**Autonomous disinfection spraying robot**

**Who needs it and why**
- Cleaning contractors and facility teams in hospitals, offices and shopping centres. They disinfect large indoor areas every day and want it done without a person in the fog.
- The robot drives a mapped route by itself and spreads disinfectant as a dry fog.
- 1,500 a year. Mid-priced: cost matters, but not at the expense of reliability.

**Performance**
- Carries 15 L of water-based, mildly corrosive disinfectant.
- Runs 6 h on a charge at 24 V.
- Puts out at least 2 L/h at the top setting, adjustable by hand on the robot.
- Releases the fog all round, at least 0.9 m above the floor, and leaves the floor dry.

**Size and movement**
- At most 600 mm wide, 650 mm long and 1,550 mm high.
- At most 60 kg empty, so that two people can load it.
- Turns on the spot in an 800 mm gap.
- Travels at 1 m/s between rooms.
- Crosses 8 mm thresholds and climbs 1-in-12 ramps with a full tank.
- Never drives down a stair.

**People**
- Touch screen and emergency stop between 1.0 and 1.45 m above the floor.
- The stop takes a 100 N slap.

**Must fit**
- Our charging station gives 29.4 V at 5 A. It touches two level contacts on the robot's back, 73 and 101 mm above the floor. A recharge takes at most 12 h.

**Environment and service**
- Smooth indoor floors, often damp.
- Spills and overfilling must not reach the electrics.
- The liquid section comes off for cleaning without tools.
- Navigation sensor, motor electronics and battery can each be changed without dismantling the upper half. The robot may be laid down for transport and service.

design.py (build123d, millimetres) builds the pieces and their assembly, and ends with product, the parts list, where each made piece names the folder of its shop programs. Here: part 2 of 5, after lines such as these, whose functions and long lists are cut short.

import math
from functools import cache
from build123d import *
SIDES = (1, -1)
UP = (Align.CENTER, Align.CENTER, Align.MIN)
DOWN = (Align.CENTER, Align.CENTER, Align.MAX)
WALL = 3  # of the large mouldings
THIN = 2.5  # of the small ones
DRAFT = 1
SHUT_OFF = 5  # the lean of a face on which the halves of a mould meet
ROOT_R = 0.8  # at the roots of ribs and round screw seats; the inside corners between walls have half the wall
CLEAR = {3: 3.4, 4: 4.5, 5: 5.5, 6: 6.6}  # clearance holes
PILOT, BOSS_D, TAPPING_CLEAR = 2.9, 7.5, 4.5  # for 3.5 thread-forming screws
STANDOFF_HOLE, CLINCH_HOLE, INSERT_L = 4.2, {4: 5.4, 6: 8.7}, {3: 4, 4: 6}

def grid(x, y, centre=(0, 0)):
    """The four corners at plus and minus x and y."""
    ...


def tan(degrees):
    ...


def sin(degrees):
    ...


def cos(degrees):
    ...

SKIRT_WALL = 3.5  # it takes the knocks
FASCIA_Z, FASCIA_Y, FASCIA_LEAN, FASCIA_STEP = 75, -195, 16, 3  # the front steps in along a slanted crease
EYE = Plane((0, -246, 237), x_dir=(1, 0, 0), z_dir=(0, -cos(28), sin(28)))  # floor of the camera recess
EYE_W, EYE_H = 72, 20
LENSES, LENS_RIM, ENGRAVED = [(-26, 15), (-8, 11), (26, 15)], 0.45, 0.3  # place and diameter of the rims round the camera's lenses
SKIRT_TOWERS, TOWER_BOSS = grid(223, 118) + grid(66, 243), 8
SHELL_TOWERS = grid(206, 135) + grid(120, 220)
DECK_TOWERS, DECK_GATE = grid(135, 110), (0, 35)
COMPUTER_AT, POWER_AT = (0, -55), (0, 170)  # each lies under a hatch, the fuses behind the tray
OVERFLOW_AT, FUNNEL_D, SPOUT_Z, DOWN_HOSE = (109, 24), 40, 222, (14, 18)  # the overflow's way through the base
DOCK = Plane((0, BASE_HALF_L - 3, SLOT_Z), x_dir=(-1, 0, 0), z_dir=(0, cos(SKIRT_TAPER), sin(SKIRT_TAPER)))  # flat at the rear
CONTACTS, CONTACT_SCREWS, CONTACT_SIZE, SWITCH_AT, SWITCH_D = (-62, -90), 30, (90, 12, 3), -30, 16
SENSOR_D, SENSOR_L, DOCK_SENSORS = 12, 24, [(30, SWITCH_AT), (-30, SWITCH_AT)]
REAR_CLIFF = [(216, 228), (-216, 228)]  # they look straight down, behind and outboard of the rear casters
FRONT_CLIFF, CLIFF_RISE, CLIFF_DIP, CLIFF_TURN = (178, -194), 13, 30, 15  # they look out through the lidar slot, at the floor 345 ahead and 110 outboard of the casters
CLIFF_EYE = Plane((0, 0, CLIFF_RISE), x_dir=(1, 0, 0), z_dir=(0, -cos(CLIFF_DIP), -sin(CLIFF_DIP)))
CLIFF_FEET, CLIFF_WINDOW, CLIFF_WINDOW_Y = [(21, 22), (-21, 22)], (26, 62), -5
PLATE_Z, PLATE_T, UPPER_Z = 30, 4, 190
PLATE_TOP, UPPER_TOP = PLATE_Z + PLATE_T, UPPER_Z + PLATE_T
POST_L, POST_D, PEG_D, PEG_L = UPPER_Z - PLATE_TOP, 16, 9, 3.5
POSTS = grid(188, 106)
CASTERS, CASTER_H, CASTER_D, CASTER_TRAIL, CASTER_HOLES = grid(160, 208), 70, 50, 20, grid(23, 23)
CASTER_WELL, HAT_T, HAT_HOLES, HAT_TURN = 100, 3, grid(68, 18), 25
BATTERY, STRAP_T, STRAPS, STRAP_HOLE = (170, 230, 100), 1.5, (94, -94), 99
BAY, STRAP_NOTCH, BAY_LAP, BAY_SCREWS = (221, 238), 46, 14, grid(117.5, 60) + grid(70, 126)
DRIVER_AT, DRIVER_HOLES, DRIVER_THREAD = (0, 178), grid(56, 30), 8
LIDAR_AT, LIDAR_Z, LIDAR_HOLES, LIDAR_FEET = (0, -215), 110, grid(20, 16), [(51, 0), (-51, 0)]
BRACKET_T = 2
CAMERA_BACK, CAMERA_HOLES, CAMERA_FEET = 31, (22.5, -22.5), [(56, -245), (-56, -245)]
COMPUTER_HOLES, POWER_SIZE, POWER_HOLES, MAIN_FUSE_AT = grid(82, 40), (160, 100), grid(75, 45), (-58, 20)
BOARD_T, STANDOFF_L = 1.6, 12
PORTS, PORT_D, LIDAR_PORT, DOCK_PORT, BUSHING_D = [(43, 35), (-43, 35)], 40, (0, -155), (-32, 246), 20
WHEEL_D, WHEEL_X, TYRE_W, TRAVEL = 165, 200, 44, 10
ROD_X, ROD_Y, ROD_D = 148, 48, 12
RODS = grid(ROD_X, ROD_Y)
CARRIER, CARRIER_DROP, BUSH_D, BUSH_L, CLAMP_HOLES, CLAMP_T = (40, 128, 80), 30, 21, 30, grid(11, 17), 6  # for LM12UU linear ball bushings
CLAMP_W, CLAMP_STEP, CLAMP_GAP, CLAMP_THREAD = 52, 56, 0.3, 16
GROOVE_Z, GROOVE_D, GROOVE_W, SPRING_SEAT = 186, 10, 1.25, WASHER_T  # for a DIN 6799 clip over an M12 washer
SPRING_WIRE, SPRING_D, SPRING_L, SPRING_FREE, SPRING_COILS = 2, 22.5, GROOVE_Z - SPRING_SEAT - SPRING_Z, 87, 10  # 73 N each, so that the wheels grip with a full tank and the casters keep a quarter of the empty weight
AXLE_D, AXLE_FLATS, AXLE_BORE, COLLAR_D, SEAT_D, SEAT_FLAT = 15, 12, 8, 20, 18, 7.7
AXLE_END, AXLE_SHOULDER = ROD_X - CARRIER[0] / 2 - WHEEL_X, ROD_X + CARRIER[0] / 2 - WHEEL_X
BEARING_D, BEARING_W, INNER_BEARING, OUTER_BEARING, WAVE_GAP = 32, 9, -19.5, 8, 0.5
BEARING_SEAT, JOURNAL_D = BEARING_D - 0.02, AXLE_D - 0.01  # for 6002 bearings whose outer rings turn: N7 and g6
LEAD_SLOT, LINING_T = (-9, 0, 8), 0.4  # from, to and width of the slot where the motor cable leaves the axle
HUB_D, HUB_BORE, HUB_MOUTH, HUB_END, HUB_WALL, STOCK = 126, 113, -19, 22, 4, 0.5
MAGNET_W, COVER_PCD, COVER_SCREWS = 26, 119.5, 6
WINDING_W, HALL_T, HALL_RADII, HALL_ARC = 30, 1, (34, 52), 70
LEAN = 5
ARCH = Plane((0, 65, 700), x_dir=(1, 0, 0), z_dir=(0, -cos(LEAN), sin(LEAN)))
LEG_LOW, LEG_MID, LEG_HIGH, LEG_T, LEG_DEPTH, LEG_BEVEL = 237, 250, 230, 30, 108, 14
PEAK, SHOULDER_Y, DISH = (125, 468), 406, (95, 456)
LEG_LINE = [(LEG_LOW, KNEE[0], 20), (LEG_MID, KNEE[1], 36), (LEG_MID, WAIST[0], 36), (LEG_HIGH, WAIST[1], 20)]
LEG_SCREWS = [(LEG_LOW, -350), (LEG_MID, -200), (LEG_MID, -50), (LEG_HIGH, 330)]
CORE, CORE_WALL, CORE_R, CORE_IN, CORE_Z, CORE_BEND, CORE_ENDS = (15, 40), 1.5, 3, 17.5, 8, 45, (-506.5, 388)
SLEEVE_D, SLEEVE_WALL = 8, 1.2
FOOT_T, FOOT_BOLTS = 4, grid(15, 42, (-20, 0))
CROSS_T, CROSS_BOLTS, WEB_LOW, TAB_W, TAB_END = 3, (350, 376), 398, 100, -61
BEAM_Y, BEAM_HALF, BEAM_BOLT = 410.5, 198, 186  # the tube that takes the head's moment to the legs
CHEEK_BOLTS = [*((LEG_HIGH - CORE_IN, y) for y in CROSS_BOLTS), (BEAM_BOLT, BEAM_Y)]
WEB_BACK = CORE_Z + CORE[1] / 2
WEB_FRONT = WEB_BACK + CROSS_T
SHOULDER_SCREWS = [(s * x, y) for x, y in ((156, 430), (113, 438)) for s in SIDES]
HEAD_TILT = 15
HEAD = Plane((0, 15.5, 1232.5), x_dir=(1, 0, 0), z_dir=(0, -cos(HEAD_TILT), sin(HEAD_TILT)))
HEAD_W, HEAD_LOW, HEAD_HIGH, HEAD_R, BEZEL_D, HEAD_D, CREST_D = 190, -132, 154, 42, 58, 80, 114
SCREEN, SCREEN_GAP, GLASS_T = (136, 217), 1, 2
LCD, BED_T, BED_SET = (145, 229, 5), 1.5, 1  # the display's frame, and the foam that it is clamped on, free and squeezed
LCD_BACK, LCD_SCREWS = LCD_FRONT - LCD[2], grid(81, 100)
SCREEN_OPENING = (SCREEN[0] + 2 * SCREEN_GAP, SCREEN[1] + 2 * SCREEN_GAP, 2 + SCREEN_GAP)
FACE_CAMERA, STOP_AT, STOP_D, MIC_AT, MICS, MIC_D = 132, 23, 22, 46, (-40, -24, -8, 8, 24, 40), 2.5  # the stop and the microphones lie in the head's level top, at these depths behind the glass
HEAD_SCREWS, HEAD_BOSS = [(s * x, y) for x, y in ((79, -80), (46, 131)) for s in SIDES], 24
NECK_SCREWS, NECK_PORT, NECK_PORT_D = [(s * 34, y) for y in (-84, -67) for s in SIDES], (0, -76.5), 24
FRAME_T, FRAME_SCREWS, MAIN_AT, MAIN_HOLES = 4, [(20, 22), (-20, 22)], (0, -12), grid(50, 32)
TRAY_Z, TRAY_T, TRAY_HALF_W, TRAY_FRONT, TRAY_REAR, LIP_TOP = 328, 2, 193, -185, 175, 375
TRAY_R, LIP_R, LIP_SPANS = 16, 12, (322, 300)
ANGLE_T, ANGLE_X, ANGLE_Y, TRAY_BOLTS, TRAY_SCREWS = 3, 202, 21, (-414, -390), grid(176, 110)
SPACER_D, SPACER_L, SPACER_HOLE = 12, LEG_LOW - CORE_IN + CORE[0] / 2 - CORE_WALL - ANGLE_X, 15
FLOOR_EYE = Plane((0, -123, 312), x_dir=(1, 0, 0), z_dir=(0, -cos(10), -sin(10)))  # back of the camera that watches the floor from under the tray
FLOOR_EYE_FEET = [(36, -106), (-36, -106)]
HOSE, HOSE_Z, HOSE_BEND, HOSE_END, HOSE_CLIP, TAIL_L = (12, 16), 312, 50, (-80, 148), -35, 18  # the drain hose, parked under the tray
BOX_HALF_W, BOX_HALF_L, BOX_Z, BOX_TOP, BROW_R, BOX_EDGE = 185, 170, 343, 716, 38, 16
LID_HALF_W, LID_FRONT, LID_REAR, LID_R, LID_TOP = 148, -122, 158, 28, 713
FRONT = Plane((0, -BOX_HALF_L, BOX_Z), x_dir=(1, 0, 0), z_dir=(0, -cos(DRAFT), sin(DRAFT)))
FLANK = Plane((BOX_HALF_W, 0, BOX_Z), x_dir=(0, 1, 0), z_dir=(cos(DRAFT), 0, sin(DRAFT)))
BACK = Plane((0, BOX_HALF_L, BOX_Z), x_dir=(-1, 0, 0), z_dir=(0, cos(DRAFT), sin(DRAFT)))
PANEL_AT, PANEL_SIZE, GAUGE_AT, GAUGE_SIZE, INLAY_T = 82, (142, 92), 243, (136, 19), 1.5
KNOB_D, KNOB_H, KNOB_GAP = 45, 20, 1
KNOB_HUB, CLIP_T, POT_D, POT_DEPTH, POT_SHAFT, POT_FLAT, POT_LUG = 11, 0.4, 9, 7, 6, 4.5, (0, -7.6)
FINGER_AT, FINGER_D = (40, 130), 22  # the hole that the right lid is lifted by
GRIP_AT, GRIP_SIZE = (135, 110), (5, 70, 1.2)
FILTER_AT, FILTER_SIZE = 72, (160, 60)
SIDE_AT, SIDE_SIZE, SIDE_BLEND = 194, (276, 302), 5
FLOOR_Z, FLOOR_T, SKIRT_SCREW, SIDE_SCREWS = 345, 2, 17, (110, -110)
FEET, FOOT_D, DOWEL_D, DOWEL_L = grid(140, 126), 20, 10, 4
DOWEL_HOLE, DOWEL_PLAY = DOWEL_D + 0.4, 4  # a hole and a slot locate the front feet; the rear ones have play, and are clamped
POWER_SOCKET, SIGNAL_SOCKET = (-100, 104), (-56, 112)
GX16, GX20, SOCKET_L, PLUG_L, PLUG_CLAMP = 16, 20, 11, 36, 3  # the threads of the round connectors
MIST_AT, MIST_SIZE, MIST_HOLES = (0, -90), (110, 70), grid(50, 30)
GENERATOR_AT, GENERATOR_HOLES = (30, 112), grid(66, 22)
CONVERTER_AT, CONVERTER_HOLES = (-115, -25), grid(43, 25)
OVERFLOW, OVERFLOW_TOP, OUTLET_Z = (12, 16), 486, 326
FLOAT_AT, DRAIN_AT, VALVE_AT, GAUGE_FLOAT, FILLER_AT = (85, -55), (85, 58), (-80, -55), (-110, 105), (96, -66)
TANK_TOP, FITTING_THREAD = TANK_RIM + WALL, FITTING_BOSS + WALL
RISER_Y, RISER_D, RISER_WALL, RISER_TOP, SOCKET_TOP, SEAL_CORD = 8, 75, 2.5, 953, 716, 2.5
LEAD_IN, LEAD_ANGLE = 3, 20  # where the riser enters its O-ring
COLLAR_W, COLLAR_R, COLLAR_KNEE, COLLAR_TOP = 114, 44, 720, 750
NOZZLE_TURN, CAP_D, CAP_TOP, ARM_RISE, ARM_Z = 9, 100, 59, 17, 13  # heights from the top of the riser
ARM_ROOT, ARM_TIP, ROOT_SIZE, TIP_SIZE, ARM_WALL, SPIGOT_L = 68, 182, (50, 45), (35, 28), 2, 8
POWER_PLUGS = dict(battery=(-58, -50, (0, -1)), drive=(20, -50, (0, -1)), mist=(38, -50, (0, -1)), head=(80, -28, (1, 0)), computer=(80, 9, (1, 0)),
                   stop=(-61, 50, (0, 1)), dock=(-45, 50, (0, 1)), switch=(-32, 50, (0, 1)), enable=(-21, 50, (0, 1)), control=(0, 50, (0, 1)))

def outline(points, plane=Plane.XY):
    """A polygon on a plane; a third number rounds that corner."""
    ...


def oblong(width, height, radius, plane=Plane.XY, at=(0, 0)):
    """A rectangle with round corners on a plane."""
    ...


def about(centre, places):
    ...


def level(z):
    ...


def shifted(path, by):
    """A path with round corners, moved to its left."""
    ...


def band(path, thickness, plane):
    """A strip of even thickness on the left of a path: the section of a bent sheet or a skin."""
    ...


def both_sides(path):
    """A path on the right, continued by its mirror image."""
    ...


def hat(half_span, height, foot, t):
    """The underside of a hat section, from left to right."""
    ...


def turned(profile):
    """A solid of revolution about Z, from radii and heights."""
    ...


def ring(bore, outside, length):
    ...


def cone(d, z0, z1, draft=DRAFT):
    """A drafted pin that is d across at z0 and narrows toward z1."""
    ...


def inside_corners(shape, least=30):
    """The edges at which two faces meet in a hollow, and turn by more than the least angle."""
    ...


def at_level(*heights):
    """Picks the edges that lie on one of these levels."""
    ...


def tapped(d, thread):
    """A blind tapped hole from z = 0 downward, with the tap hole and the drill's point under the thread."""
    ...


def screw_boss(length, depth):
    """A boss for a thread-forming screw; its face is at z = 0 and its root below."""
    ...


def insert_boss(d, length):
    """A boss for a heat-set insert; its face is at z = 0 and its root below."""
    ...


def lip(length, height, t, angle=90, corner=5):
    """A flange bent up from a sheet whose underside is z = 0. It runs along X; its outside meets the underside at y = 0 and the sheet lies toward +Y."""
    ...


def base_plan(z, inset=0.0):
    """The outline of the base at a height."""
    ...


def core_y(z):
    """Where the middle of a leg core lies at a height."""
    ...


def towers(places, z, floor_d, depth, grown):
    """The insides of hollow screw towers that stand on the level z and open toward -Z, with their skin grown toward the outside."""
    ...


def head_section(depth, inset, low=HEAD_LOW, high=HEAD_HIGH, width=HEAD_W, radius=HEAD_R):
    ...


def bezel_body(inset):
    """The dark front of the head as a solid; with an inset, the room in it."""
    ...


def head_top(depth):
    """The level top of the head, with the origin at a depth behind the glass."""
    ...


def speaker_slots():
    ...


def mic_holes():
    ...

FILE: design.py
def make_head_bezel():
    with BuildPart() as part:
        add(bezel_body(0))
        extrude(head_section(0, 2), -GLASS_T, mode=Mode.SUBTRACT)
        add(bezel_body(THIN), mode=Mode.SUBTRACT)
        fillet(inside_corners(part.part).filter_by(at_level(-GLASS_T - THIN)), THIN / 2)
        extrude(oblong(*SCREEN_OPENING), -10, mode=Mode.SUBTRACT)
        with Locations((0, FACE_CAMERA)):
            Hole(4, 10)
        extrude(speaker_slots(), HEAD_W, both=True, mode=Mode.SUBTRACT)
        # Holes for the microphones and the stop button, ribs that carry its slap to the front wall, and screw bosses
        with Locations(*mic_holes()):
            Hole(MIC_D / 2, 5)
        with Locations(head_top(STOP_AT)):
            Hole(STOP_D / 2 + 0.15, THIN + 1)
        for x in (20, -20):
            extrude(outline([(HEAD_HIGH - 11, -4), (HEAD_HIGH, -4), (HEAD_HIGH + 37 * tan(HEAD_TILT) - 1, -37), (HEAD_HIGH + 1, -37)], Plane.YZ.offset(x)), 0.9, both=True)
        with Locations(*[Plane((x, y, -HEAD_BOSS), z_dir=(0, 0, -1)) for x, y in HEAD_SCREWS]):
            add(screw_boss(HEAD_BOSS - GLASS_T - 1, HEAD_BOSS - GLASS_T - THIN))
        # Ribs that locate the display, and bosses for its straps
        with BuildSketch(level(-GLASS_T - THIN)):
            with Locations(*grid(LCD[0] / 2 + 1, 40)):
                Rectangle(1.6, 20)
            with Locations(*grid(25, LCD[1] / 2 + 1)):
                Rectangle(20, 1.6)
        extrude(amount=-4, taper=2)
        with Locations(*[Plane((x, y, LCD_BACK), z_dir=(0, 0, -1)) for x, y in LCD_SCREWS]):
            add(insert_boss(3, LCD[2] + BED_SET))
        fillet(inside_corners(part.part).filter_by(at_level(-GLASS_T - THIN)).filter_by(lambda e: e.is_closed and e.length > 20), ROOT_R)
    return part.part


def make_face_plate():
    """Its back is z = 0."""
    with BuildPart() as part:
        with BuildSketch():
            add(head_section(0, 2.2))
            RectangleRounded(*SCREEN_OPENING, mode=Mode.SUBTRACT)
            with Locations((0, FACE_CAMERA)):
                Circle(4, mode=Mode.SUBTRACT)
        extrude(amount=GLASS_T)
    return part.part


def make_display_gasket():
    """Self-adhesive foam between the display's frame and the bezel, drawn free."""
    with BuildPart() as part:
        with BuildSketch():
            RectangleRounded(*LCD[:2], 2)
            RectangleRounded(*SCREEN_OPENING, mode=Mode.SUBTRACT)
        extrude(amount=BED_T)
    return part.part


def make_display_strap():
    """It lies across the display's back, and takes the push of a finger."""
    reach = LCD_SCREWS[0][0]
    with BuildPart() as part:
        with BuildSketch():
            SlotOverall(2 * reach + 12, 16)
            with Locations(*[(s * reach, 0) for s in SIDES]):
                Circle(CLEAR[3] / 2, mode=Mode.SUBTRACT)
        extrude(amount=BRACKET_T)
    return part.part


@cache
def head_back_body(inset):
    """The white back of the head as a solid; with an inset, the room in it."""
    high = HEAD_HIGH + BEZEL_D * tan(HEAD_TILT)
    rim = lambda depth, more: head_section(depth, inset + more, HEAD_LOW - 1.5, high, HEAD_W + 3, HEAD_R + 1.5)
    with BuildPart() as part:
        loft([rim(BEZEL_D - inset, -0.05 * inset), rim(BEZEL_D + 7 - inset / 3, 0.4), rim(HEAD_D - inset, 15 - 0.6 * inset)], ruled=True)
        crest = [head_section(BEZEL_D + 4, inset, 25, high - 5, 176, 38), head_section(CREST_D - 5 - inset / 2, inset, 84, 156, 152, 28), head_section(CREST_D - inset, 4 + inset / 2, 87, 156, 152, 28)]
        loft(crest, ruled=True)
    return part.part


def make_head_back():
    with BuildPart() as part:
        add(head_back_body(0))
        # Screw towers, and holes for the frame and the neck
        add(head_back_body(THIN) - towers(HEAD_SCREWS, -HEAD_BOSS, 8.5, CREST_D, THIN), mode=Mode.SUBTRACT)
        add(towers(HEAD_SCREWS, -HEAD_BOSS, 8.5, BEZEL_D - HEAD_BOSS + 1, THIN))
        add(towers(HEAD_SCREWS, -HEAD_BOSS, 8.5, CREST_D, 0), mode=Mode.SUBTRACT)
        fillet(inside_corners(part.part).filter_by(at_level(-HEAD_BOSS - THIN)), ROOT_R)
        fillet(inside_corners(part.part, 40), THIN / 2)
        with Locations(*[(x, y, -HEAD_BOSS) for x, y in HEAD_SCREWS]):
            Hole(TAPPING_CLEAR / 2, THIN + 1)
        with Locations(level(-HEAD_D)):
            with Locations(*NECK_SCREWS, *FRAME_SCREWS):
                Hole(CLEAR[4] / 2, THIN + 1)
            with Locations(NECK_PORT):
                Hole(NECK_PORT_D / 2, THIN + 1)
    return part.part


# ---------------------------------------------------------------- mist box and nozzle

def lid_plan(z, grown):
    with BuildSketch(level(z)) as plan:
        add(outline(both_sides([(LID_HALF_W + grown, LID_FRONT - grown, LID_R + grown), (LID_HALF_W + grown, LID_REAR + grown, max(3 + grown, 1))])))
    return plan.sketch


@cache
def housing_body(inset):
    """The mist box as a solid; with an inset, the room in it."""
    bottom, top = BOX_Z - inset, BOX_TOP - inset
    half = lambda size, z: size - inset - (z - BOX_Z) * tan(DRAFT)
    with BuildPart() as part:
        side_view = [(-half(BOX_HALF_L, bottom), bottom), (half(BOX_HALF_L, bottom), bottom), (half(BOX_HALF_L, top), top), (-half(BOX_HALF_L, top), top, BROW_R - inset)]
        extrude(outline(side_view, Plane.YZ), BOX_HALF_W + 10, both=True)
        extrude(outline(both_sides([(half(BOX_HALF_W, z), z) for z in (bottom - 1, top + 1)]), Plane.XZ), BOX_HALF_L + 10, both=True, mode=Mode.INTERSECT)
        sides = part.edges().filter_by(lambda e: abs(e.center().X) > BOX_HALF_W / 2 and e.center().Z > BOX_Z + 1)
        fillet(sides.filter_by(lambda e: e.center().Y < BOX_HALF_L / 2), BOX_EDGE - inset)
        rear = part.faces().sort_by(Axis.Y)[-1]
        fillet(rear.edges().filter_by(lambda e: e.center().Z > BOX_Z + 1), 4.5 - inset)
        # Rebate for the lids; between the cheeks the rear wall ends level with them
        extrude(lid_plan(LID_TOP - WALL - inset, 0.5 + inset), 12, taper=-DRAFT, mode=Mode.SUBTRACT)
        extrude(oblong(2 * (LID_HALF_W + 0.8 + inset), 60, 1, level(LID_TOP - inset), (0, LID_REAR + 20)), 12, taper=-DRAFT, mode=Mode.SUBTRACT)
    return part.part


def make_housing():
    through = lambda plane, at, way: Plane(plane.from_local_coords((*at, -WALL / 2)), x_dir=plane.x_dir, z_dir=way)
    with BuildPart() as part:
        add(housing_body(0))
        add(housing_body(WALL), mode=Mode.SUBTRACT)
        extrude(lid_plan(LID_TOP - 2 * WALL - 1, -8), 10, mode=Mode.SUBTRACT)
        # Seats and openings for the knob panel and the level window
        with BuildSketch(FRONT):
            with Locations((0, PANEL_AT)):
                RectangleRounded(PANEL_SIZE[0] + 0.4, PANEL_SIZE[1] + 0.4, 5)
            with Locations((0, GAUGE_AT)):
                SlotOverall(GAUGE_SIZE[0] + 0.4, GAUGE_SIZE[1] + 0.4, rotation=90)
        extrude(amount=-INLAY_T, mode=Mode.SUBTRACT)
        with BuildSketch(through(FRONT, (0, PANEL_AT), (0, -1, 0))):
            Circle(POT_D / 2 + 0.4)
            with Locations(POT_LUG):  # keeps the potentiometer from turning
                Circle(1.5)
        with BuildSketch(through(FRONT, (0, GAUGE_AT), (0, -1, 0))):
            SlotOverall(GAUGE_SIZE[0] - 6, GAUGE_SIZE[1] - 6, rotation=90)
        extrude(amount=4, both=True, mode=Mode.SUBTRACT)
        # Openings for the sunken side panels
        with BuildPart(mode=Mode.PRIVATE) as flank:
            extrude(oblong(*SIDE_SIZE, 22, FLANK.offset(-WALL - 1), (0, SIDE_AT)), WALL + 3, taper=-40)
            with Locations(*[through(FLANK, (y, SKIRT_SCREW), (1, 0, 0)) for y in SIDE_SCREWS]):
                Cylinder(CLEAR[4] / 2, 3 * WALL)
        add([flank.part, flank.part.mirror(Plane.YZ)], mode=Mode.SUBTRACT)
        # Opening for the air filter
        with BuildSketch(through(BACK, (0, FILTER_AT), (0, 1, 0))):
            RectangleRounded(*FILTER_SIZE, 3)
        extrude(amount=4, both=True, mode=Mode.SUBTRACT)
    return part.part


def side_dish(grown):
    """The hollow of a side panel, whose flange lies at z = 0."""
    with BuildPart() as part:
        extrude(oblong(SIDE_SIZE[0] - 10 + grown, SIDE_SIZE[1] - 10 + grown, 17 + grown / 2, level(-4 - grown)), 4 + 0.5 * grown + 0.2, taper=-52)
        fillet(part.faces().sort_by(Axis.Z)[0].edges(), SIDE_BLEND + grown / 2)
    return part.part


def make_side_panel():
    with BuildPart() as part:
        extrude(oblong(SIDE_SIZE[0] + 18, SIDE_SIZE[1] + 18, 30), -THIN)
        add(side_dish(THIN))
        add(side_dish(0), mode=Mode.SUBTRACT)
    return part.part


def collar_section(z, inset):
    return oblong(COLLAR_W - 2 * inset, COLLAR_W - 2 * inset, COLLAR_R - inset, level(z))


def half_lid():
    with BuildPart() as part:
        extrude(lid_plan(LID_TOP - WALL, 0), WALL)
        split(bisect_by=Plane.YZ.offset(0.6), keep=Keep.TOP)
        extrude(oblong(COLLAR_W + 1.6, COLLAR_W + 1.6, COLLAR_R + 0.8, level(LID_TOP - WALL), (0, RISER_Y)), WALL, mode=Mode.SUBTRACT)
        extrude(oblong(*GRIP_SIZE[:2], 2.4, level(LID_TOP), GRIP_AT), -GRIP_SIZE[2], taper=30, mode=Mode.SUBTRACT)
        # Ribs that stiffen the lid and locate it in the opening
        for y in (LID_FRONT + 10, LID_REAR - 10):
            extrude(oblong(LID_HALF_W - 40, 1.8, 0.8, level(LID_TOP - WALL), (LID_HALF_W / 2 - 14, y)), -4, taper=DRAFT)
        extrude(oblong(1.8, 220, 0.8, level(LID_TOP - WALL), (LID_HALF_W - 10, 25)), -4, taper=DRAFT)
    return part.part


def make_lid_right():
    with BuildPart() as part:
        add(half_lid())
        with Locations((*FINGER_AT, LID_TOP)):
            Hole(FINGER_D / 2, WALL + 1)
    return part.part


def make_lid_left():
    with BuildPart() as part:
        add(half_lid().mirror(Plane.YZ))
    return part.part


@cache
def collar_body(inset):
    """The flared collar as a solid, standing on z = 0; with an inset, the room in it."""
    knee, top = COLLAR_KNEE - TANK_TOP, COLLAR_TOP - TANK_TOP
    neck, shares = RISER_D + 7, (0, 0.18, 0.52, 0.84, 1)
    sections = []
    for k, share in enumerate(shares):
        height = k / (len(shares) - 1)
        width, radius = COLLAR_W + share * (neck - COLLAR_W), COLLAR_R + share * (neck / 2 - 0.5 - COLLAR_R)
        sections.append(oblong(width - 2 * inset, width - 2 * inset, radius - inset, level(knee + height * (top - knee) - inset * (1 + 2 * height ** 3) / 3)))
    with BuildPart() as part:
        loft([collar_section(-inset, inset - 0.6), sections[0]], ruled=True)
        loft(sections)
    return part.part


def make_collar():
    with BuildPart() as part:
        add(collar_body(0))
        add(collar_body(THIN), mode=Mode.SUBTRACT)
        Cylinder(RISER_D / 2 + 0.1, 200, mode=Mode.SUBTRACT)
    return part.part


def make_riser():
    r, top = RISER_D / 2, RISER_TOP - TANK_TOP
    return turned([(r - RISER_WALL, 0), (r - LEAD_IN * tan(LEAD_ANGLE), 0), (r, LEAD_IN), (r, top), (r - RISER_WALL, top)])


def arm_section(reach, inset, lean=0):
    """The section of the outlet arm along +X at a distance from the riser's axis; its flanks have draft both ways."""
    share = (reach - ARM_ROOT) / (ARM_TIP - ARM_ROOT)
    w, h = ((a + share * (b - a)) / 2 - inset for a, b in zip(ROOT_SIZE, TIP_SIZE))
    plane = Plane((reach, 0, ARM_Z + reach * tan(ARM_RISE)), x_dir=(0, 1, 0), z_dir=(cos(lean), 0, sin(lean)))
    return outline(both_sides([(w - h * tan(1.5), -h, 8 - inset), (w, 0), (w - h * tan(1.5), h, 8 - inset)]), plane)


def stub(start, reach, inset, draft=0.75):
    """A piece of arm on the hub, above the riser; its end has draft both ways."""
    floor, middle = inset * 0.8, ARM_Z + reach * tan(ARM_RISE)
    back = lambda z: (reach - abs(z - middle) * tan(draft), z)
    with BuildPart() as part:
        loft([arm_section(x, inset) for x in (start, reach + 1)], ruled=True)
        extrude(outline([(0, floor), back(floor), back(middle), back(2 * CAP_TOP), (0, 2 * CAP_TOP)], Plane.XZ), 60, both=True, mode=Mode.INTERSECT)
    return part.part


@cache
def nozzle_body(inset):
    """The nozzle hub as a solid, standing on the riser at z = 0; with an inset, the room in it."""
    r, spigot, waist = CAP_D / 2 - inset, RISER_D / 2 - RISER_WALL - inset * 0.7, ARM_Z + 9
    reach = ARM_ROOT + (SPIGOT_L + 4) * (inset > 0)
    with BuildPart() as part:
        add(turned([(0, -20 - inset), (spigot - 0.3, -20 - inset), (spigot, inset * 0.8), (RISER_D / 2 + 3 - inset / 2, inset * 0.8), (r + 1, waist, 12), (r, CAP_TOP - inset, 5 - inset), (0, CAP_TOP - inset)]))
        with PolarLocations(0, 4):
            add(stub(RISER_D / 3 + inset, reach, inset))
            if not inset:
                add(stub(ARM_ROOT - 2, ARM_ROOT + SPIGOT_L, ARM_WALL + 0.05, SHUT_OFF))
    return part.part


def nozzle_parting():
    """All that lies above the middle of the four arms."""
    with BuildPart() as part:
        with BuildSketch(level(ARM_Z + tan(ARM_RISE))):
            Rectangle(2, 2)
        with BuildSketch(level(ARM_Z + 400 * tan(ARM_RISE))):
            Rectangle(800, 800)
        loft(ruled=True)
    return part.part


def make_nozzle_top():
    with BuildPart() as part:
        add(nozzle_body(0))
        add(nozzle_body(3.5), mode=Mode.SUBTRACT)
        add(nozzle_parting(), mode=Mode.INTERSECT)
    return part.part


def make_nozzle_bowl():
    with BuildPart() as part:
        add(nozzle_body(0))
        add(nozzle_body(3.5), mode=Mode.SUBTRACT)
        add(nozzle_parting(), mode=Mode.SUBTRACT)
    return part.part


ARM = Plane((ARM_ROOT, 0, ARM_Z + ARM_ROOT * tan(ARM_RISE)), x_dir=(0, 1, 0), z_dir=(cos(ARM_RISE), 0, sin(ARM_RISE)))


def arm_body(inset):
    """An outlet arm as a solid along its own Z; with an inset, the room in it."""
    with BuildPart() as part:
        loft([ARM.to_local_coords(s) for s in (arm_section(ARM_ROOT - inset, inset), arm_section(ARM_TIP + inset, inset, ARM_RISE))], ruled=True)
    return part.part


def make_outlet_arm():
    with BuildPart() as part:
        add(arm_body(0))
        add(arm_body(ARM_WALL), mode=Mode.SUBTRACT)
    return part.part


def knob_body(inset):
    return turned([(0, -inset), (KNOB_D / 2 - inset, -inset), (KNOB_D / 2 - 1.5 - inset, KNOB_H - inset, 4 - inset), (0, KNOB_H - inset)])


def shaft_section(z, grown):
    """The flatted end of the potentiometer's shaft."""
    with BuildSketch(level(z)) as section:
        Circle(POT_SHAFT / 2 + grown)
        with Locations((0, POT_FLAT - POT_SHAFT / 2 + grown)):
            Rectangle(2 * POT_SHAFT, POT_SHAFT, align=(Align.CENTER, Align.MIN), mode=Mode.SUBTRACT)
    return section.sketch


def make_knob():
    with BuildPart() as part:
        add(knob_body(0))
        add(knob_body(THIN), mode=Mode.SUBTRACT)
        # Hub with a flatted hole for the spring clip
        add(cone(11, KNOB_H - 1, KNOB_HUB))
        extrude(shaft_section(KNOB_HUB, CLIP_T + 0.02), KNOB_H - THIN - KNOB_HUB, taper=0.55, mode=Mode.SUBTRACT)
    return part.part


def make_knob_panel():
    with BuildPart() as part:
        with BuildSketch():
            RectangleRounded(*PANEL_SIZE, 5)
            Circle(POT_D / 2 + 0.2, mode=Mode.SUBTRACT)
            with Locations((0, KNOB_D / 2 + 10)):  # the mark that the knob is read by
                SlotOverall(9, 2.5, rotation=90, mode=Mode.SUBTRACT)
        extrude(amount=INLAY_T)
    return part.part


def make_level_window():
    with BuildPart() as part:
        with BuildSketch():
            SlotOverall(*GAUGE_SIZE, rotation=90)
        extrude(amount=INLAY_T)
    return part.part


def make_camera_window():
    with BuildPart() as part:
        extrude(oblong(EYE_W + 12, EYE_H + 8, 6, at=(0, 0)), INLAY_T)
        for x, d in LENSES:
            with Locations((x, 0, INLAY_T - ENGRAVED)):
                add(ring(d - LENS_RIM, d + LENS_RIM, ENGRAVED), mode=Mode.SUBTRACT)
    return part.part


def make_tray():
    """A pan with four lips; its underside is z = 0."""
    height, middle, length = LIP_TOP - TRAY_Z, (TRAY_FRONT + TRAY_REAR) / 2, TRAY_REAR - TRAY_FRONT
    lips = [(Pos(0, TRAY_FRONT), LIP_SPANS[0]), (Pos(0, TRAY_REAR) * Rot(0, 0, 180), LIP_SPANS[0]), *((Pos(s * TRAY_HALF_W, middle) * Rot(0, 0, s * 90), LIP_SPANS[1]) for s in SIDES)]
    with BuildPart() as part:
        extrude(oblong(2 * TRAY_HALF_W, length, TRAY_R, at=(0, middle)), TRAY_T)
        for place, span in lips:
            with Locations(place):
                Box(span + 2 * TRAY_T, 6 * TRAY_T, 3 * TRAY_T, mode=Mode.SUBTRACT)
                add(lip(span, height, TRAY_T, corner=LIP_R))
        # Holes for the feet, the screws and the overflow, and finger room round the plugs and the drain
        for places, d in ((FEET[:2], DOWEL_D + DOWEL_PLAY), (FEET[2:3], DOWEL_HOLE), (about((0, ANGLE_Y), TRAY_SCREWS) + FLOOR_EYE_FEET, CLEAR[5]),
                          ([(HOSE_CLIP, HOSE_END[1])], CLEAR[4]), ([DRAIN_AT], 44), ([OVERFLOW_AT], OVERFLOW[1] + 8)):
            with Locations(*places):
                Hole(d / 2, 2 * TRAY_T)
        with BuildSketch():
            SlotCenterPoint((Vector(POWER_SOCKET) + Vector(SIGNAL_SOCKET)) / 2, POWER_SOCKET, 50)
            with Locations(FEET[3]):
                SlotCenterToCenter(DOWEL_PLAY, DOWEL_HOLE)
        extrude(amount=TRAY_T, mode=Mode.SUBTRACT)
    return part.part


# ---------------------------------------------------------------- chassis

CASTER_SEATS = [Pos(x, y) * Rot(0, 0, 180 * (y > 0) - math.copysign(HAT_TURN, x * y)) for x, y in CASTERS]  # each follows its corner, with -Y outward
HAT_SCREWS = [tuple((seat * Pos(x, y)).position)[:2] for seat in CASTER_SEATS for x, y in HAT_HOLES]
STRAP_SCREWS = [(s * STRAP_HOLE, y) for y in STRAPS for s in SIDES]
CLIFF_SEATS = [Pos(s * FRONT_CLIFF[0], FRONT_CLIFF[1]) * Rot(0, 0, s * CLIFF_TURN) for s in SIDES]
CLIFF_SCREWS = [tuple((seat * Pos(x, y)).position)[:2] for seat in CLIFF_SEATS for x, y in CLIFF_FEET]
LEG_FEET = [Pos(s * (LEG_LOW - CORE_IN), core_y(UPPER_TOP + FOOT_T / 2), UPPER_TOP) * Rot(0, 0, 90 - s * 90) for s in SIDES]
LEG_BOLTS = [tuple((foot * Pos(x, y)).position)[:2] for foot in LEG_FEET for x, y in FOOT_BOLTS]


def make_bottom_plate():
    with BuildPart() as part:
        extrude(base_plan(PLATE_TOP, SKIRT_WALL + 1).moved(Location((0, 0, -PLATE_TOP))), PLATE_T)
        with Locations((0, DOCK.origin.Y + 49, 0)):
            Box(200, 100, 3 * PLATE_T, mode=Mode.SUBTRACT)
        with BuildSketch():
            with Locations(*CASTER_SEATS), Locations((0, -CASTER_WELL / 2)):
                SlotCenterToCenter(CASTER_WELL, CASTER_WELL, rotation=90)
            with Locations(*REAR_CLIFF):  # lugs for the sensors, clear of the casters' sweep
                Circle(SENSOR_D / 2 + 5, mode=Mode.SUBTRACT)
            # The battery, the hub motors and their clamps go in and out from below
            RectangleRounded(BATTERY[0] + 5, BAY[1], 5)
            with Locations(*[(0, s * (BAY[1] - STRAP_NOTCH) / 2) for s in SIDES]):
                RectangleRounded(BAY[0], STRAP_NOTCH, 5)
            with Locations(*[(s * (WHEEL_X - 1), 0) for s in SIDES]):
                RectangleRounded(TYRE_W + 14, WHEEL_D + 7, 8)
            with Locations(*[(s * (ROD_X + 6), 0) for s in SIDES]):
                RectangleRounded(CARRIER[0] + 16, CLAMP_STEP, 5)
            for places, d in ((POSTS + RODS, PEG_D), (REAR_CLIFF, SENSOR_D + 0.4), ([OVERFLOW_AT], DOWN_HOSE[1] + 1),
                              (HAT_SCREWS + BAY_SCREWS, 4), (SKIRT_TOWERS + about(DRIVER_AT, DRIVER_HOLES) + about(LIDAR_AT, LIDAR_FEET), CLEAR[4])):
                with Locations(*places):
                    Circle(d / 2)
        extrude(amount=PLATE_T, mode=Mode.SUBTRACT)
    return part.part


def make_battery_tray():
    """It carries the battery, and shuts the bay from below."""
    with BuildPart() as part:
        with BuildSketch():
            RectangleRounded(*(size + 2 * BAY_LAP for size in BAY), 8)
            for places, d in ((BAY_SCREWS, CLEAR[4]), (STRAP_SCREWS, 4), ([OVERFLOW_AT], DOWN_HOSE[1] + 1)):
                with Locations(*places):
                    Circle(d / 2, mode=Mode.SUBTRACT)
        extrude(amount=PLATE_T)
    return part.part


def make_upper_plate():
    with BuildPart() as part:
        extrude(base_plan(UPPER_TOP, WALL + FASCIA_STEP + 2).moved(Location((0, 0, -UPPER_TOP))), PLATE_T)
        with BuildSketch():
            with Locations(*CLIFF_SEATS), Locations((0, CLIFF_WINDOW_Y)):
                RectangleRounded(*CLIFF_WINDOW, 4)
            for places, d in ((POSTS + RODS, PEG_D), (PORTS, PORT_D), ([LIDAR_PORT, DOCK_PORT], BUSHING_D), (LEG_BOLTS, CLINCH_HOLE[6]), (about(POWER_AT, POWER_HOLES), STANDOFF_HOLE),
                              ([OVERFLOW_AT], DOWN_HOSE[1] + 2), (SHELL_TOWERS + DECK_TOWERS + CAMERA_FEET + CLIFF_SCREWS + about(COMPUTER_AT, COMPUTER_HOLES), 4)):
                with Locations(*places):
                    Circle(d / 2)
        extrude(amount=PLATE_T, mode=Mode.SUBTRACT)
    return part.part


def make_caster_bracket():
    with BuildPart() as part:
        extrude(band(hat(CASTER_WELL / 2 + 2, CASTER_H - PLATE_TOP, 24, HAT_T), HAT_T, Plane.XZ), 32, both=True)
        fillet(part.edges().filter_by(Axis.Z).filter_by(lambda e: abs(e.center().X) > HAT_HOLES[0][0]), 12)
        with Locations(*HAT_HOLES):
            Hole(CLEAR[4] / 2)
        with Locations(*CASTER_HOLES):
            Hole(CLEAR[5] / 2)
    return part.part


def make_battery_strap():
    """A hat over the battery, with a tab bent down over its end."""
    end, top = BATTERY[1] / 2 + 0.2 - STRAPS[0], BATTERY[2]
    with BuildPart() as part:
        extrude(band(hat(BATTERY[0] / 2 + 1.5, top, 22, STRAP_T), STRAP_T, Plane.XZ), 18, both=True)
        extrude(band([(17, top), (end, top, STRAP_T), (end, top - 22)], STRAP_T, Plane.YZ), 40, both=True)
        with Locations(*[(s * STRAP_HOLE, 0) for s in SIDES]):
            Hole(CLEAR[4] / 2)
    return part.part

def make_lidar_bracket():
    with BuildPart() as part:
        extrude(band(hat(39, LIDAR_Z - PLATE_TOP - BRACKET_T, 20, BRACKET_T), BRACKET_T, Plane.XZ), 22, both=True)
        with Locations(*LIDAR_FEET):
            Hole(CLINCH_HOLE[4] / 2)
        with Locations(*LIDAR_HOLES):
            Hole(CLEAR[3] / 2)
    return part.part


def make_camera_bracket():
    """It stands on z = 0, under the camera recess."""
    back = Plane(Pos(0, 0, -UPPER_TOP) * EYE.offset(-CAMERA_BACK - BRACKET_T).location)
    top = back.from_local_coords((0, 12))
    heel = top.Y - top.Z * back.y_dir.Y / back.y_dir.Z
    with BuildPart() as part:
        extrude(band([(CAMERA_FEET[0][1] - 9, 0), (heel, 0, 2 * BRACKET_T), (top.Y, top.Z)], BRACKET_T, Plane.YZ), CAMERA_FEET[0][0] + 9, both=True)
        with Locations(*CAMERA_FEET):
            Hole(CLEAR[4] / 2, BRACKET_T + 1)
        with Locations(back), Locations(*[(x, 0) for x in CAMERA_HOLES]):
            Hole(CLEAR[3] / 2, BRACKET_T + 1)
    return part.part


def make_cliff_bracket():
    """It is screwed under the upper plate, whose underside is z = 0, and holds a sensor above the plate's window, out of the lidar's plane."""
    (x, y), tip = CLIFF_FEET[0], CLIFF_EYE.from_local_coords((0, SENSOR_D))
    heel = (CLIFF_RISE + BRACKET_T) * tan(CLIFF_DIP)
    with BuildPart() as part:
        extrude(band([(tip.Y, tip.Z), (heel, -BRACKET_T, 2 * BRACKET_T), (y, -BRACKET_T)], BRACKET_T, Plane.YZ), CLIFF_WINDOW[0] / 2 - 1, both=True)
        extrude(oblong(2 * x + 14, 16, 3, at=(0, y)), -BRACKET_T)
        with Locations(*CLIFF_FEET):
            Hole(CLEAR[4] / 2, BRACKET_T + 1)
        with Locations(CLIFF_EYE):
            Hole(SENSOR_D / 2 + 0.2, BRACKET_T + 1)
    return part.part


def make_floor_camera_bracket():
    """It hangs under the tray, whose underside is z = 0."""
    front = Plane(Pos(0, 0, -TRAY_Z) * FLOOR_EYE.location)
    tip = front.from_local_coords((0, -12))
    heel = tip.Y - tip.Z * front.y_dir.Y / front.y_dir.Z
    with BuildPart() as part:
        extrude(band([(FLOOR_EYE_FEET[0][1] + 10, 0), (heel, 0, 2 * BRACKET_T), (tip.Y, tip.Z)], BRACKET_T, Plane.YZ), FLOOR_EYE_FEET[0][0] + 10, both=True)
        with Locations(*FLOOR_EYE_FEET):
            Hole(CLEAR[5] / 2, BRACKET_T + 1)
        with Locations(front), Locations(*[(x, 0) for x in CAMERA_HOLES]):
            Hole(CLEAR[3] / 2, BRACKET_T + 1)
    return part.part


POST_THREAD, CHAMFER, EDGE = 18, 0.5, 0.3
POST_PEG, ROD_PEG = PEG_D - 0.2, PEG_D - 0.03  # the rods' pegs set their spacing in reamed holes; the posts' only hold them for the screws


def peg_profile(d, peg):
    """Radii and heights of the end of a post or rod, from its shoulder at 0 outward."""
    return [(d / 2, -EDGE), (d / 2 - EDGE, 0), (peg / 2, 0), (peg / 2, PEG_L - CHAMFER), (peg / 2 - CHAMFER, PEG_L)]


def pillar(d, peg):
    """It stands between the plates, from z = 0, with a peg and an M6 hole at each end."""
    end = [*peg_profile(d, peg), (0, PEG_L)]
    with BuildPart() as part:
        add(turned([(r, -z) for r, z in end[::-1]] + [(r, POST_L + z) for r, z in end]))
        with Locations(Pos(0, 0, POST_L + PEG_L), Pos(0, 0, -PEG_L) * Rot(180, 0, 0)):
            add(tapped(6, POST_THREAD), mode=Mode.SUBTRACT)
    return part.part


def make_post():
    return pillar(POST_D, POST_PEG)


def make_guide_rod():
    """It is cut from hardened and ground h6 shaft; the clip in its groove keeps the spring captive."""
    with BuildPart() as part:
        add(pillar(ROD_D, ROD_PEG))
        with Locations((0, 0, GROOVE_Z - PLATE_TOP)):
            add(ring(GROOVE_D, 2 * ROD_D, GROOVE_W), mode=Mode.SUBTRACT)
    return part.part


def make_suspension_spring():
    return ring(SPRING_D - 2 * SPRING_WIRE, SPRING_D, SPRING_L)


AXLE_SLOT, CLAMP_SEAT = AXLE_D + 0.1, AXLE_FLATS / 2 - CLAMP_GAP


def make_wheel_carrier():
    """Its origin is on the wheel's axis. It is fitted with the slot downward, so that the wheel's load bears on the slot's floor."""
    with BuildPart() as part:
        with Locations((0, 0, CARRIER_DROP)):
            Box(*CARRIER, align=DOWN)
        for width, floor in ((CLAMP_STEP, CLAMP_SEAT), (AXLE_SLOT, -AXLE_FLATS / 2)):
            with Locations((0, 0, floor)):
                Box(CARRIER[0], width, CARRIER[2], align=UP, mode=Mode.SUBTRACT)
        with Locations(Pos(0, 0, CARRIER_DROP), Pos(0, 0, CARRIER_DROP - CARRIER[2]) * Rot(180, 0, 0)), Locations(*[(0, s * ROD_Y) for s in SIDES]):
            CounterSinkHole(BUSH_D / 2, BUSH_D / 2 + CHAMFER, counter_sink_angle=90)
        with Locations(*[(x, y, CLAMP_SEAT) for x, y in CLAMP_HOLES]):
            add(tapped(6, CLAMP_THREAD), mode=Mode.SUBTRACT)
    return part.part


def make_axle_clamp():
    with BuildPart() as part:
        with BuildSketch():
            RectangleRounded(CARRIER[0], CLAMP_W, 3)
            with Locations(*CLAMP_HOLES):
                Circle(CLEAR[6] / 2, mode=Mode.SUBTRACT)
        extrude(amount=CLAMP_T)
    return part.part


def make_charging_contact():
    with BuildPart() as part:
        with BuildSketch():
            SlotOverall(*CONTACT_SIZE[:2])
            with Locations(*[(s * CONTACT_SCREWS, 0) for s in SIDES]):
                Circle(4 / 2, mode=Mode.SUBTRACT)
        extrude(amount=CONTACT_SIZE[2])
    return part.part


def bare_board(size, holes):
    with BuildPart() as part:
        with BuildSketch():
            RectangleRounded(*size, 3)
            with Locations(*holes):
                Circle(1.6, mode=Mode.SUBTRACT)
        extrude(amount=BOARD_T)
    return part.part


def make_power_board():
    with BuildPart() as part:
        add(bare_board(POWER_SIZE, POWER_HOLES))
        with Locations(MAIN_FUSE_AT):  # for the peg of the fuse's holder
            Hole(1.2)
        with Locations(Vector(POWER_PLUGS["switch"][:2]) - Vector(0, 5.2)):  # and for that of the Micro-Fit socket
            Hole(1.5)
    return part.part


def make_mist_board():
    return bare_board(MIST_SIZE, MIST_HOLES)


# ---------------------------------------------------------------- hub motor, along Z with the outside of the robot at +Z

COLLAR_START = INNER_BEARING + BEARING_W + WAVE_GAP
AXLE_STEPS = [(JOURNAL_D, AXLE_END, COLLAR_START), (COLLAR_D, COLLAR_START, 0), (SEAT_D + 0.03, 0, OUTER_BEARING), (JOURNAL_D, OUTER_BEARING, OUTER_BEARING + BEARING_W)]
BORE_END = LEAD_SLOT[1] - 5


def lead_slot(y, inset):
    start, end, width = LEAD_SLOT
    with BuildSketch(Plane.XZ.offset(-y)) as slot:
        with Locations((0, (start + end) / 2)):
            SlotOverall(end - start - 2 * inset, width - 2 * inset, rotation=90)
    return slot.sketch


def make_axle():
    with BuildPart() as part:
        for d, start, end in AXLE_STEPS:
            with Locations((0, 0, start)):
                Cylinder(d / 2, end - start, align=UP)
        rims = part.edges().filter_by(GeomType.CIRCLE).group_by(Axis.Z)
        chamfer(rims[0] + rims[-1], CHAMFER)
        # Cable bore, flats for the clamp and for the stator's torque, and the slot where the cable comes out
        add(turned([(0, AXLE_END), (AXLE_BORE / 2, AXLE_END), (AXLE_BORE / 2, BORE_END), (0, BORE_END + AXLE_BORE / 2 / tan(59))]), mode=Mode.SUBTRACT)
        with Locations(*[(0, s * (AXLE_FLATS + AXLE_D) / 2, AXLE_SHOULDER) for s in SIDES]):
            Box(2 * AXLE_D, AXLE_D, AXLE_SHOULDER - AXLE_END, align=DOWN, mode=Mode.SUBTRACT)
        with Locations((0, -SEAT_FLAT, 0)):
            Box(SEAT_D, SEAT_D, OUTER_BEARING, align=(Align.CENTER, Align.MAX, Align.MIN), mode=Mode.SUBTRACT)
        extrude(lead_slot(0, 0), -COLLAR_D, mode=Mode.SUBTRACT)
    return part.part


HUB_SCREW_THREAD, SEAT_CORE = 9, (15.7, 15.2)  # radii of the cast bearing seats at mouth and floor


def cover_screw_places():
    return [(COVER_PCD / 2 * cos(a), COVER_PCD / 2 * sin(a)) for a in range(0, 360, 360 // COVER_SCREWS)]


def bearing_seat():
    """A seat with its lead-in, from z = 0 downward."""
    r = BEARING_SEAT / 2
    return turned([(0, 0), (r + CHAMFER, 0), (r, -CHAMFER), (r, -BEARING_W), (0, -BEARING_W)])


def hub_casting():
    """The hub as it leaves the die, with stock on the rim and in both seats."""
    mouth, web, seat = HUB_MOUTH - STOCK, HUB_END - HUB_WALL, OUTER_BEARING + BEARING_W
    taper = (HUB_END - mouth) * tan(DRAFT)
    with BuildPart() as part:
        add(turned([(HUB_D / 2, mouth), (HUB_D / 2 - taper, HUB_END, 3), (0, HUB_END), (0, seat + 1.5), (12.9, seat + 1.5, 0.8), (13, seat - STOCK), (SEAT_CORE[1], seat - STOCK, 0.8),
                    (SEAT_CORE[0], OUTER_BEARING), (20.5, OUTER_BEARING), (21, web, 1), (HUB_BORE / 2 - STOCK - taper, web, 2), (HUB_BORE / 2 - STOCK, mouth)]))
        with BuildSketch(level(web + 1)):
            with PolarLocations(38, 6):
                Rectangle(38, 2.6)
        extrude(amount=-3, taper=2)
    return part.part


def make_wheel_hub():
    with BuildPart() as part:
        add(hub_casting())
        split(bisect_by=level(HUB_MOUTH), keep=Keep.TOP)
        add(turned([(HUB_BORE / 2 - 3, HUB_MOUTH), (HUB_BORE / 2 + CHAMFER, HUB_MOUTH), (HUB_BORE / 2, HUB_MOUTH + CHAMFER), (HUB_BORE / 2, MAGNET_W / 2), (HUB_BORE / 2 - 3, MAGNET_W / 2)]), mode=Mode.SUBTRACT)
        with Locations(Plane((0, 0, OUTER_BEARING), z_dir=(0, 0, -1))):
            add(bearing_seat(), mode=Mode.SUBTRACT)
        with Locations(*[Plane((x, y, HUB_MOUTH), z_dir=(0, 0, -1)) for x, y in cover_screw_places()]):
            add(tapped(3, HUB_SCREW_THREAD), mode=Mode.SUBTRACT)
    return part.part


COVER_OUT, SPIGOT_D, SPIGOT_TOP = HUB_MOUTH - HUB_WALL, HUB_BORE - 0.06, HUB_MOUTH + 2.5


def cover_casting():
    """The hub cover as it leaves the die, with stock on the flange, the spigot and the bearing seat; a dust lip runs close round the axle, clear of the inner ring."""
    rim, boss = HUB_MOUTH + STOCK, INNER_BEARING + BEARING_W
    return turned([(AXLE_D / 2 + 0.6, COVER_OUT), (HUB_D / 2 - 0.2, COVER_OUT), (HUB_D / 2, rim), (SPIGOT_D / 2 + STOCK + 0.1, rim, 0.8), (SPIGOT_D / 2 + STOCK, SPIGOT_TOP), (53.6, SPIGOT_TOP), (53.4, HUB_MOUTH, 0.8), (21, HUB_MOUTH, 0.6),
                   (20.5, boss), (SEAT_CORE[0], boss), (SEAT_CORE[1], INNER_BEARING + STOCK, 0.8), (11.2, INNER_BEARING + STOCK), (11.1, INNER_BEARING - 1), (AXLE_D / 2 + 0.75, INNER_BEARING - 1)])


def make_hub_cover():
    with BuildPart() as part:
        add(cover_casting())
        add(turned([(SPIGOT_D / 2, HUB_MOUTH), (HUB_D, HUB_MOUTH), (HUB_D, SPIGOT_TOP), (SPIGOT_D / 2 - CHAMFER, SPIGOT_TOP), (SPIGOT_D / 2, SPIGOT_TOP - CHAMFER)]), mode=Mode.SUBTRACT)
        with Locations((0, 0, INNER_BEARING + BEARING_W)):
            add(bearing_seat(), mode=Mode.SUBTRACT)
        with Locations(*cover_screw_places()):
            Hole(CLEAR[3] / 2)
    return part.part


def make_tyre():
    half, r = TYRE_W / 2, WHEEL_D / 2
    seat = lambda z: HUB_D / 2 + 0.03 - (z - HUB_MOUTH + STOCK) * tan(DRAFT)
    with BuildPart() as part:
        add(turned([(seat(-half), -half), (r - 1.5, -half, 6), (r, -8), (r, 8), (r - 1.5, half, 6), (seat(half), half)]))
        with PolarLocations((r + HUB_D / 2) / 2 - 1, 30):  # cushioning holes
            Hole(4)
    return part.part


def make_hall_board():
    inner, outer = HALL_RADII
    with BuildPart() as part:
        with BuildSketch():
            Circle(outer)
            Circle(inner, mode=Mode.SUBTRACT)
            Polygon((0, 0), *[(s * 2 * outer * tan(HALL_ARC / 2), 2 * outer) for s in SIDES], align=None, mode=Mode.INTERSECT)
        extrude(amount=HALL_T)
    return part.part


# ---------------------------------------------------------------- frame of the arch, head and tray

def core_line():
    """The middle line of the right leg core."""
    return [(x, y, CORE_BEND) if radius else (x, y) for x, y, *radius in shifted([(LEG_LOW, CORE_ENDS[0]), *LEG_LINE, (LEG_HIGH, CORE_ENDS[1])], CORE_IN)]


def core_holes():
    """Mouth, outward normal and diameter of each hole in a wall of the leg core. Bosses and spacers pass one wall and bear on the other."""
    across = [(x, y, BOSS_D + 1, TAPPING_CLEAR) for x, y in LEG_SCREWS] + [(LEG_LOW, y, CLEAR[6], SPACER_D + 0.2) for y in TRAY_BOLTS]
    holes = [((x - CORE_IN + s * CORE[0] / 2, y, 0), (s, 0, 0), d) for x, y, *sizes in across for s, d in zip(SIDES, sizes)]
    return holes + [((LEG_HIGH - CORE_IN, y, s * CORE[1] / 2), (0, 0, s), SLEEVE_D + 0.1) for y in CROSS_BOLTS for s in SIDES]


def make_leg_core():
    line = core_line()
    with BuildPart() as part:
        with BuildLine() as path:
            FilletPolyline(*[p[:2] for p in line], radius=CORE_BEND)
        with BuildSketch(Plane((*line[0], 0), x_dir=(1, 0, 0), z_dir=(0, 1, 0))):
            RectangleRounded(*CORE, CORE_R)
            RectangleRounded(CORE[0] - 2 * CORE_WALL, CORE[1] - 2 * CORE_WALL, CORE_R - CORE_WALL, mode=Mode.SUBTRACT)
        sweep(path=path.wire())
        for at, way, d in core_holes():
            with Locations(Plane(at, z_dir=way)):
                Hole(d / 2, 2 * CORE_WALL)
    return part.part


def make_core_sleeve():
    """It is welded through a core or the cross tube and dressed flush, so that the cross bolt can't crush the tube."""
    with BuildPart() as part:
        Cylinder(SLEEVE_D / 2, CORE[1], align=UP)
        Hole(SLEEVE_D / 2 - SLEEVE_WALL)
    return part.part


def make_leg_foot():
    """The core stands in the notch and is fillet welded on three sides."""
    with BuildPart() as part:
        with BuildSketch():
            with Locations((CORE[0] / 2, 0)):
                RectangleRounded(54, 108, 5, align=(Align.MAX, Align.CENTER))
            with Locations((5, 0)):
                RectangleRounded(CORE[0] + 10.1, CORE[1] + 0.7, 2, mode=Mode.SUBTRACT)
            with Locations(*FOOT_BOLTS):
                Circle(CLEAR[6] / 2, mode=Mode.SUBTRACT)
        extrude(amount=FOOT_T)
    return part.part


WEB_INSIDE, WEB_OUTSIDE = LEG_HIGH - LEG_T + WALL + 1.5, LEG_HIGH - WALL - 4
WEB_FOOT = [(WEB_OUTSIDE, SHOULDER_Y - 5, 30), (WEB_OUTSIDE, CROSS_BOLTS[0] - 10, 3), (WEB_INSIDE, CROSS_BOLTS[0] - 10, 3), (WEB_INSIDE, 393, 16)]


def make_cross_tube():
    """It is stitch welded behind the cross member."""
    with BuildPart() as part:
        with BuildSketch(Plane.YZ):
            RectangleRounded(*CORE, CORE_R)
            RectangleRounded(CORE[0] - 2 * CORE_WALL, CORE[1] - 2 * CORE_WALL, CORE_R - CORE_WALL, mode=Mode.SUBTRACT)
        extrude(amount=BEAM_HALF, both=True)
        with Locations(*[(s * BEAM_BOLT, 0) for s in SIDES]):
            Hole(SLEEVE_D / 2 + 0.05)
    return part.part


def make_cheek_plate():
    """It ties the back of the cross tube to the back of a leg core, as the cross member does in front."""
    top, end = BEAM_Y + CORE[0] / 2, BEAM_BOLT - 10
    with BuildPart() as part:
        extrude(outline([(end, 398, 3), *WEB_FOOT[::-1], (BEAM_HALF - 4, top, 6), (end, top, 3)]), CROSS_T)
        with Locations(*CHEEK_BOLTS):
            Hole(CLEAR[5] / 2)
    return part.part


def make_cross_member():
    """A web across both cores, with a tab that carries the head."""
    seat = Plane(ARCH.location.inverse() * HEAD.offset(-HEAD_D - WALL).location)
    tip = seat.from_local_coords((0, TAB_END))
    fold = tip.Y - (WEB_FRONT - tip.Z) / tan(HEAD_TILT - LEAN)
    high = fold - 6
    web = both_sides([(91, high, 4), (98, 447, 4), (PEAK[0], PEAK[1] - 9, 6), *WEB_FOOT, (128, 406, 30), (104, WEB_LOW, 10)][::-1])
    with BuildPart() as part:
        extrude(outline(web, level(WEB_BACK)), CROSS_T)
        extrude(band([(tip.Y, tip.Z), (fold, WEB_FRONT, 2 * CROSS_T), (high - 1, WEB_FRONT)], CROSS_T, Plane.YZ), TAB_W / 2, both=True)
        with Locations(*[(s * x, y, WEB_FRONT) for s in SIDES for x, y in CHEEK_BOLTS]):
            Hole(CLEAR[5] / 2, CROSS_T + 1)
        with Locations(*[(x, y, WEB_FRONT) for x, y in SHOULDER_SCREWS]):
            Hole(TAPPING_CLEAR / 2, CROSS_T + 1)
        with Locations(seat):
            with Locations(*NECK_SCREWS):
                Hole(CLEAR[4] / 2, CROSS_T + 1)
            with Locations(NECK_PORT):
                Hole(NECK_PORT_D / 2, CROSS_T + 1)
    return part.part


def make_head_frame():
    with BuildPart() as part:
        with BuildSketch():
            with Locations((0, -32)):
                RectangleRounded(120, 130, 8)
            for places, d in ((NECK_SCREWS + FRAME_SCREWS, 4), (about(MAIN_AT, MAIN_HOLES), 3), ([NECK_PORT], GX20 + 0.3)):
                with Locations(*places):
                    Circle(d / 2, mode=Mode.SUBTRACT)
        extrude(amount=FRAME_T)
    return part.part


def tray_bolt_points():
    return [ARCH.from_local_coords((0, y, CORE_Z)) for y in TRAY_BOLTS]


def make_tray_bracket_right():
    """An angle whose top is z = 0 and whose back is x = 0."""
    depth = TRAY_Z - tray_bolt_points()[0].Z + 12
    with BuildPart() as part:
        extrude(band([(0, -depth), (0, 0, 2 * ANGLE_T), (-38, 0)], ANGLE_T, Plane.XZ), 135, both=True)
        extrude(outline(both_sides([(135, 5), (135, -20), (40, -depth, 20)]), Plane.YZ), 50, both=True, mode=Mode.INTERSECT)
        with BuildSketch(Plane.YZ):
            with Locations(*[(p.Y - ANGLE_Y, p.Z - TRAY_Z) for p in tray_bolt_points()]):
                Circle(CLEAR[6] / 2)
        extrude(amount=-ANGLE_T, mode=Mode.SUBTRACT)
        with Locations(*[(x - ANGLE_X, y) for x, y in TRAY_SCREWS if x > 0]):
            Hole(CLEAR[5] / 2, ANGLE_T + 1)
    return part.part


def make_tray_bracket_left():
    with BuildPart() as part:
        add(make_tray_bracket_right().mirror(Plane.YZ))
    return part.part


def make_tray_spacer():
    with BuildPart() as part:
        Cylinder(SPACER_D / 2, SPACER_L, align=UP)
        Hole(CLEAR[6] / 2)
    return part.part


# ---------------------------------------------------------------- inside the mist box

BAY_UNIT_SCREWS = about(GENERATOR_AT, GENERATOR_HOLES) + about(CONVERTER_AT, CONVERTER_HOLES)
HOUSING_SCREWS = [Rot(0, 0, a) * FLANK.location * Pos(y, SKIRT_SCREW) for a in (0, 180) for y in SIDE_SCREWS]  # on the housing's outside
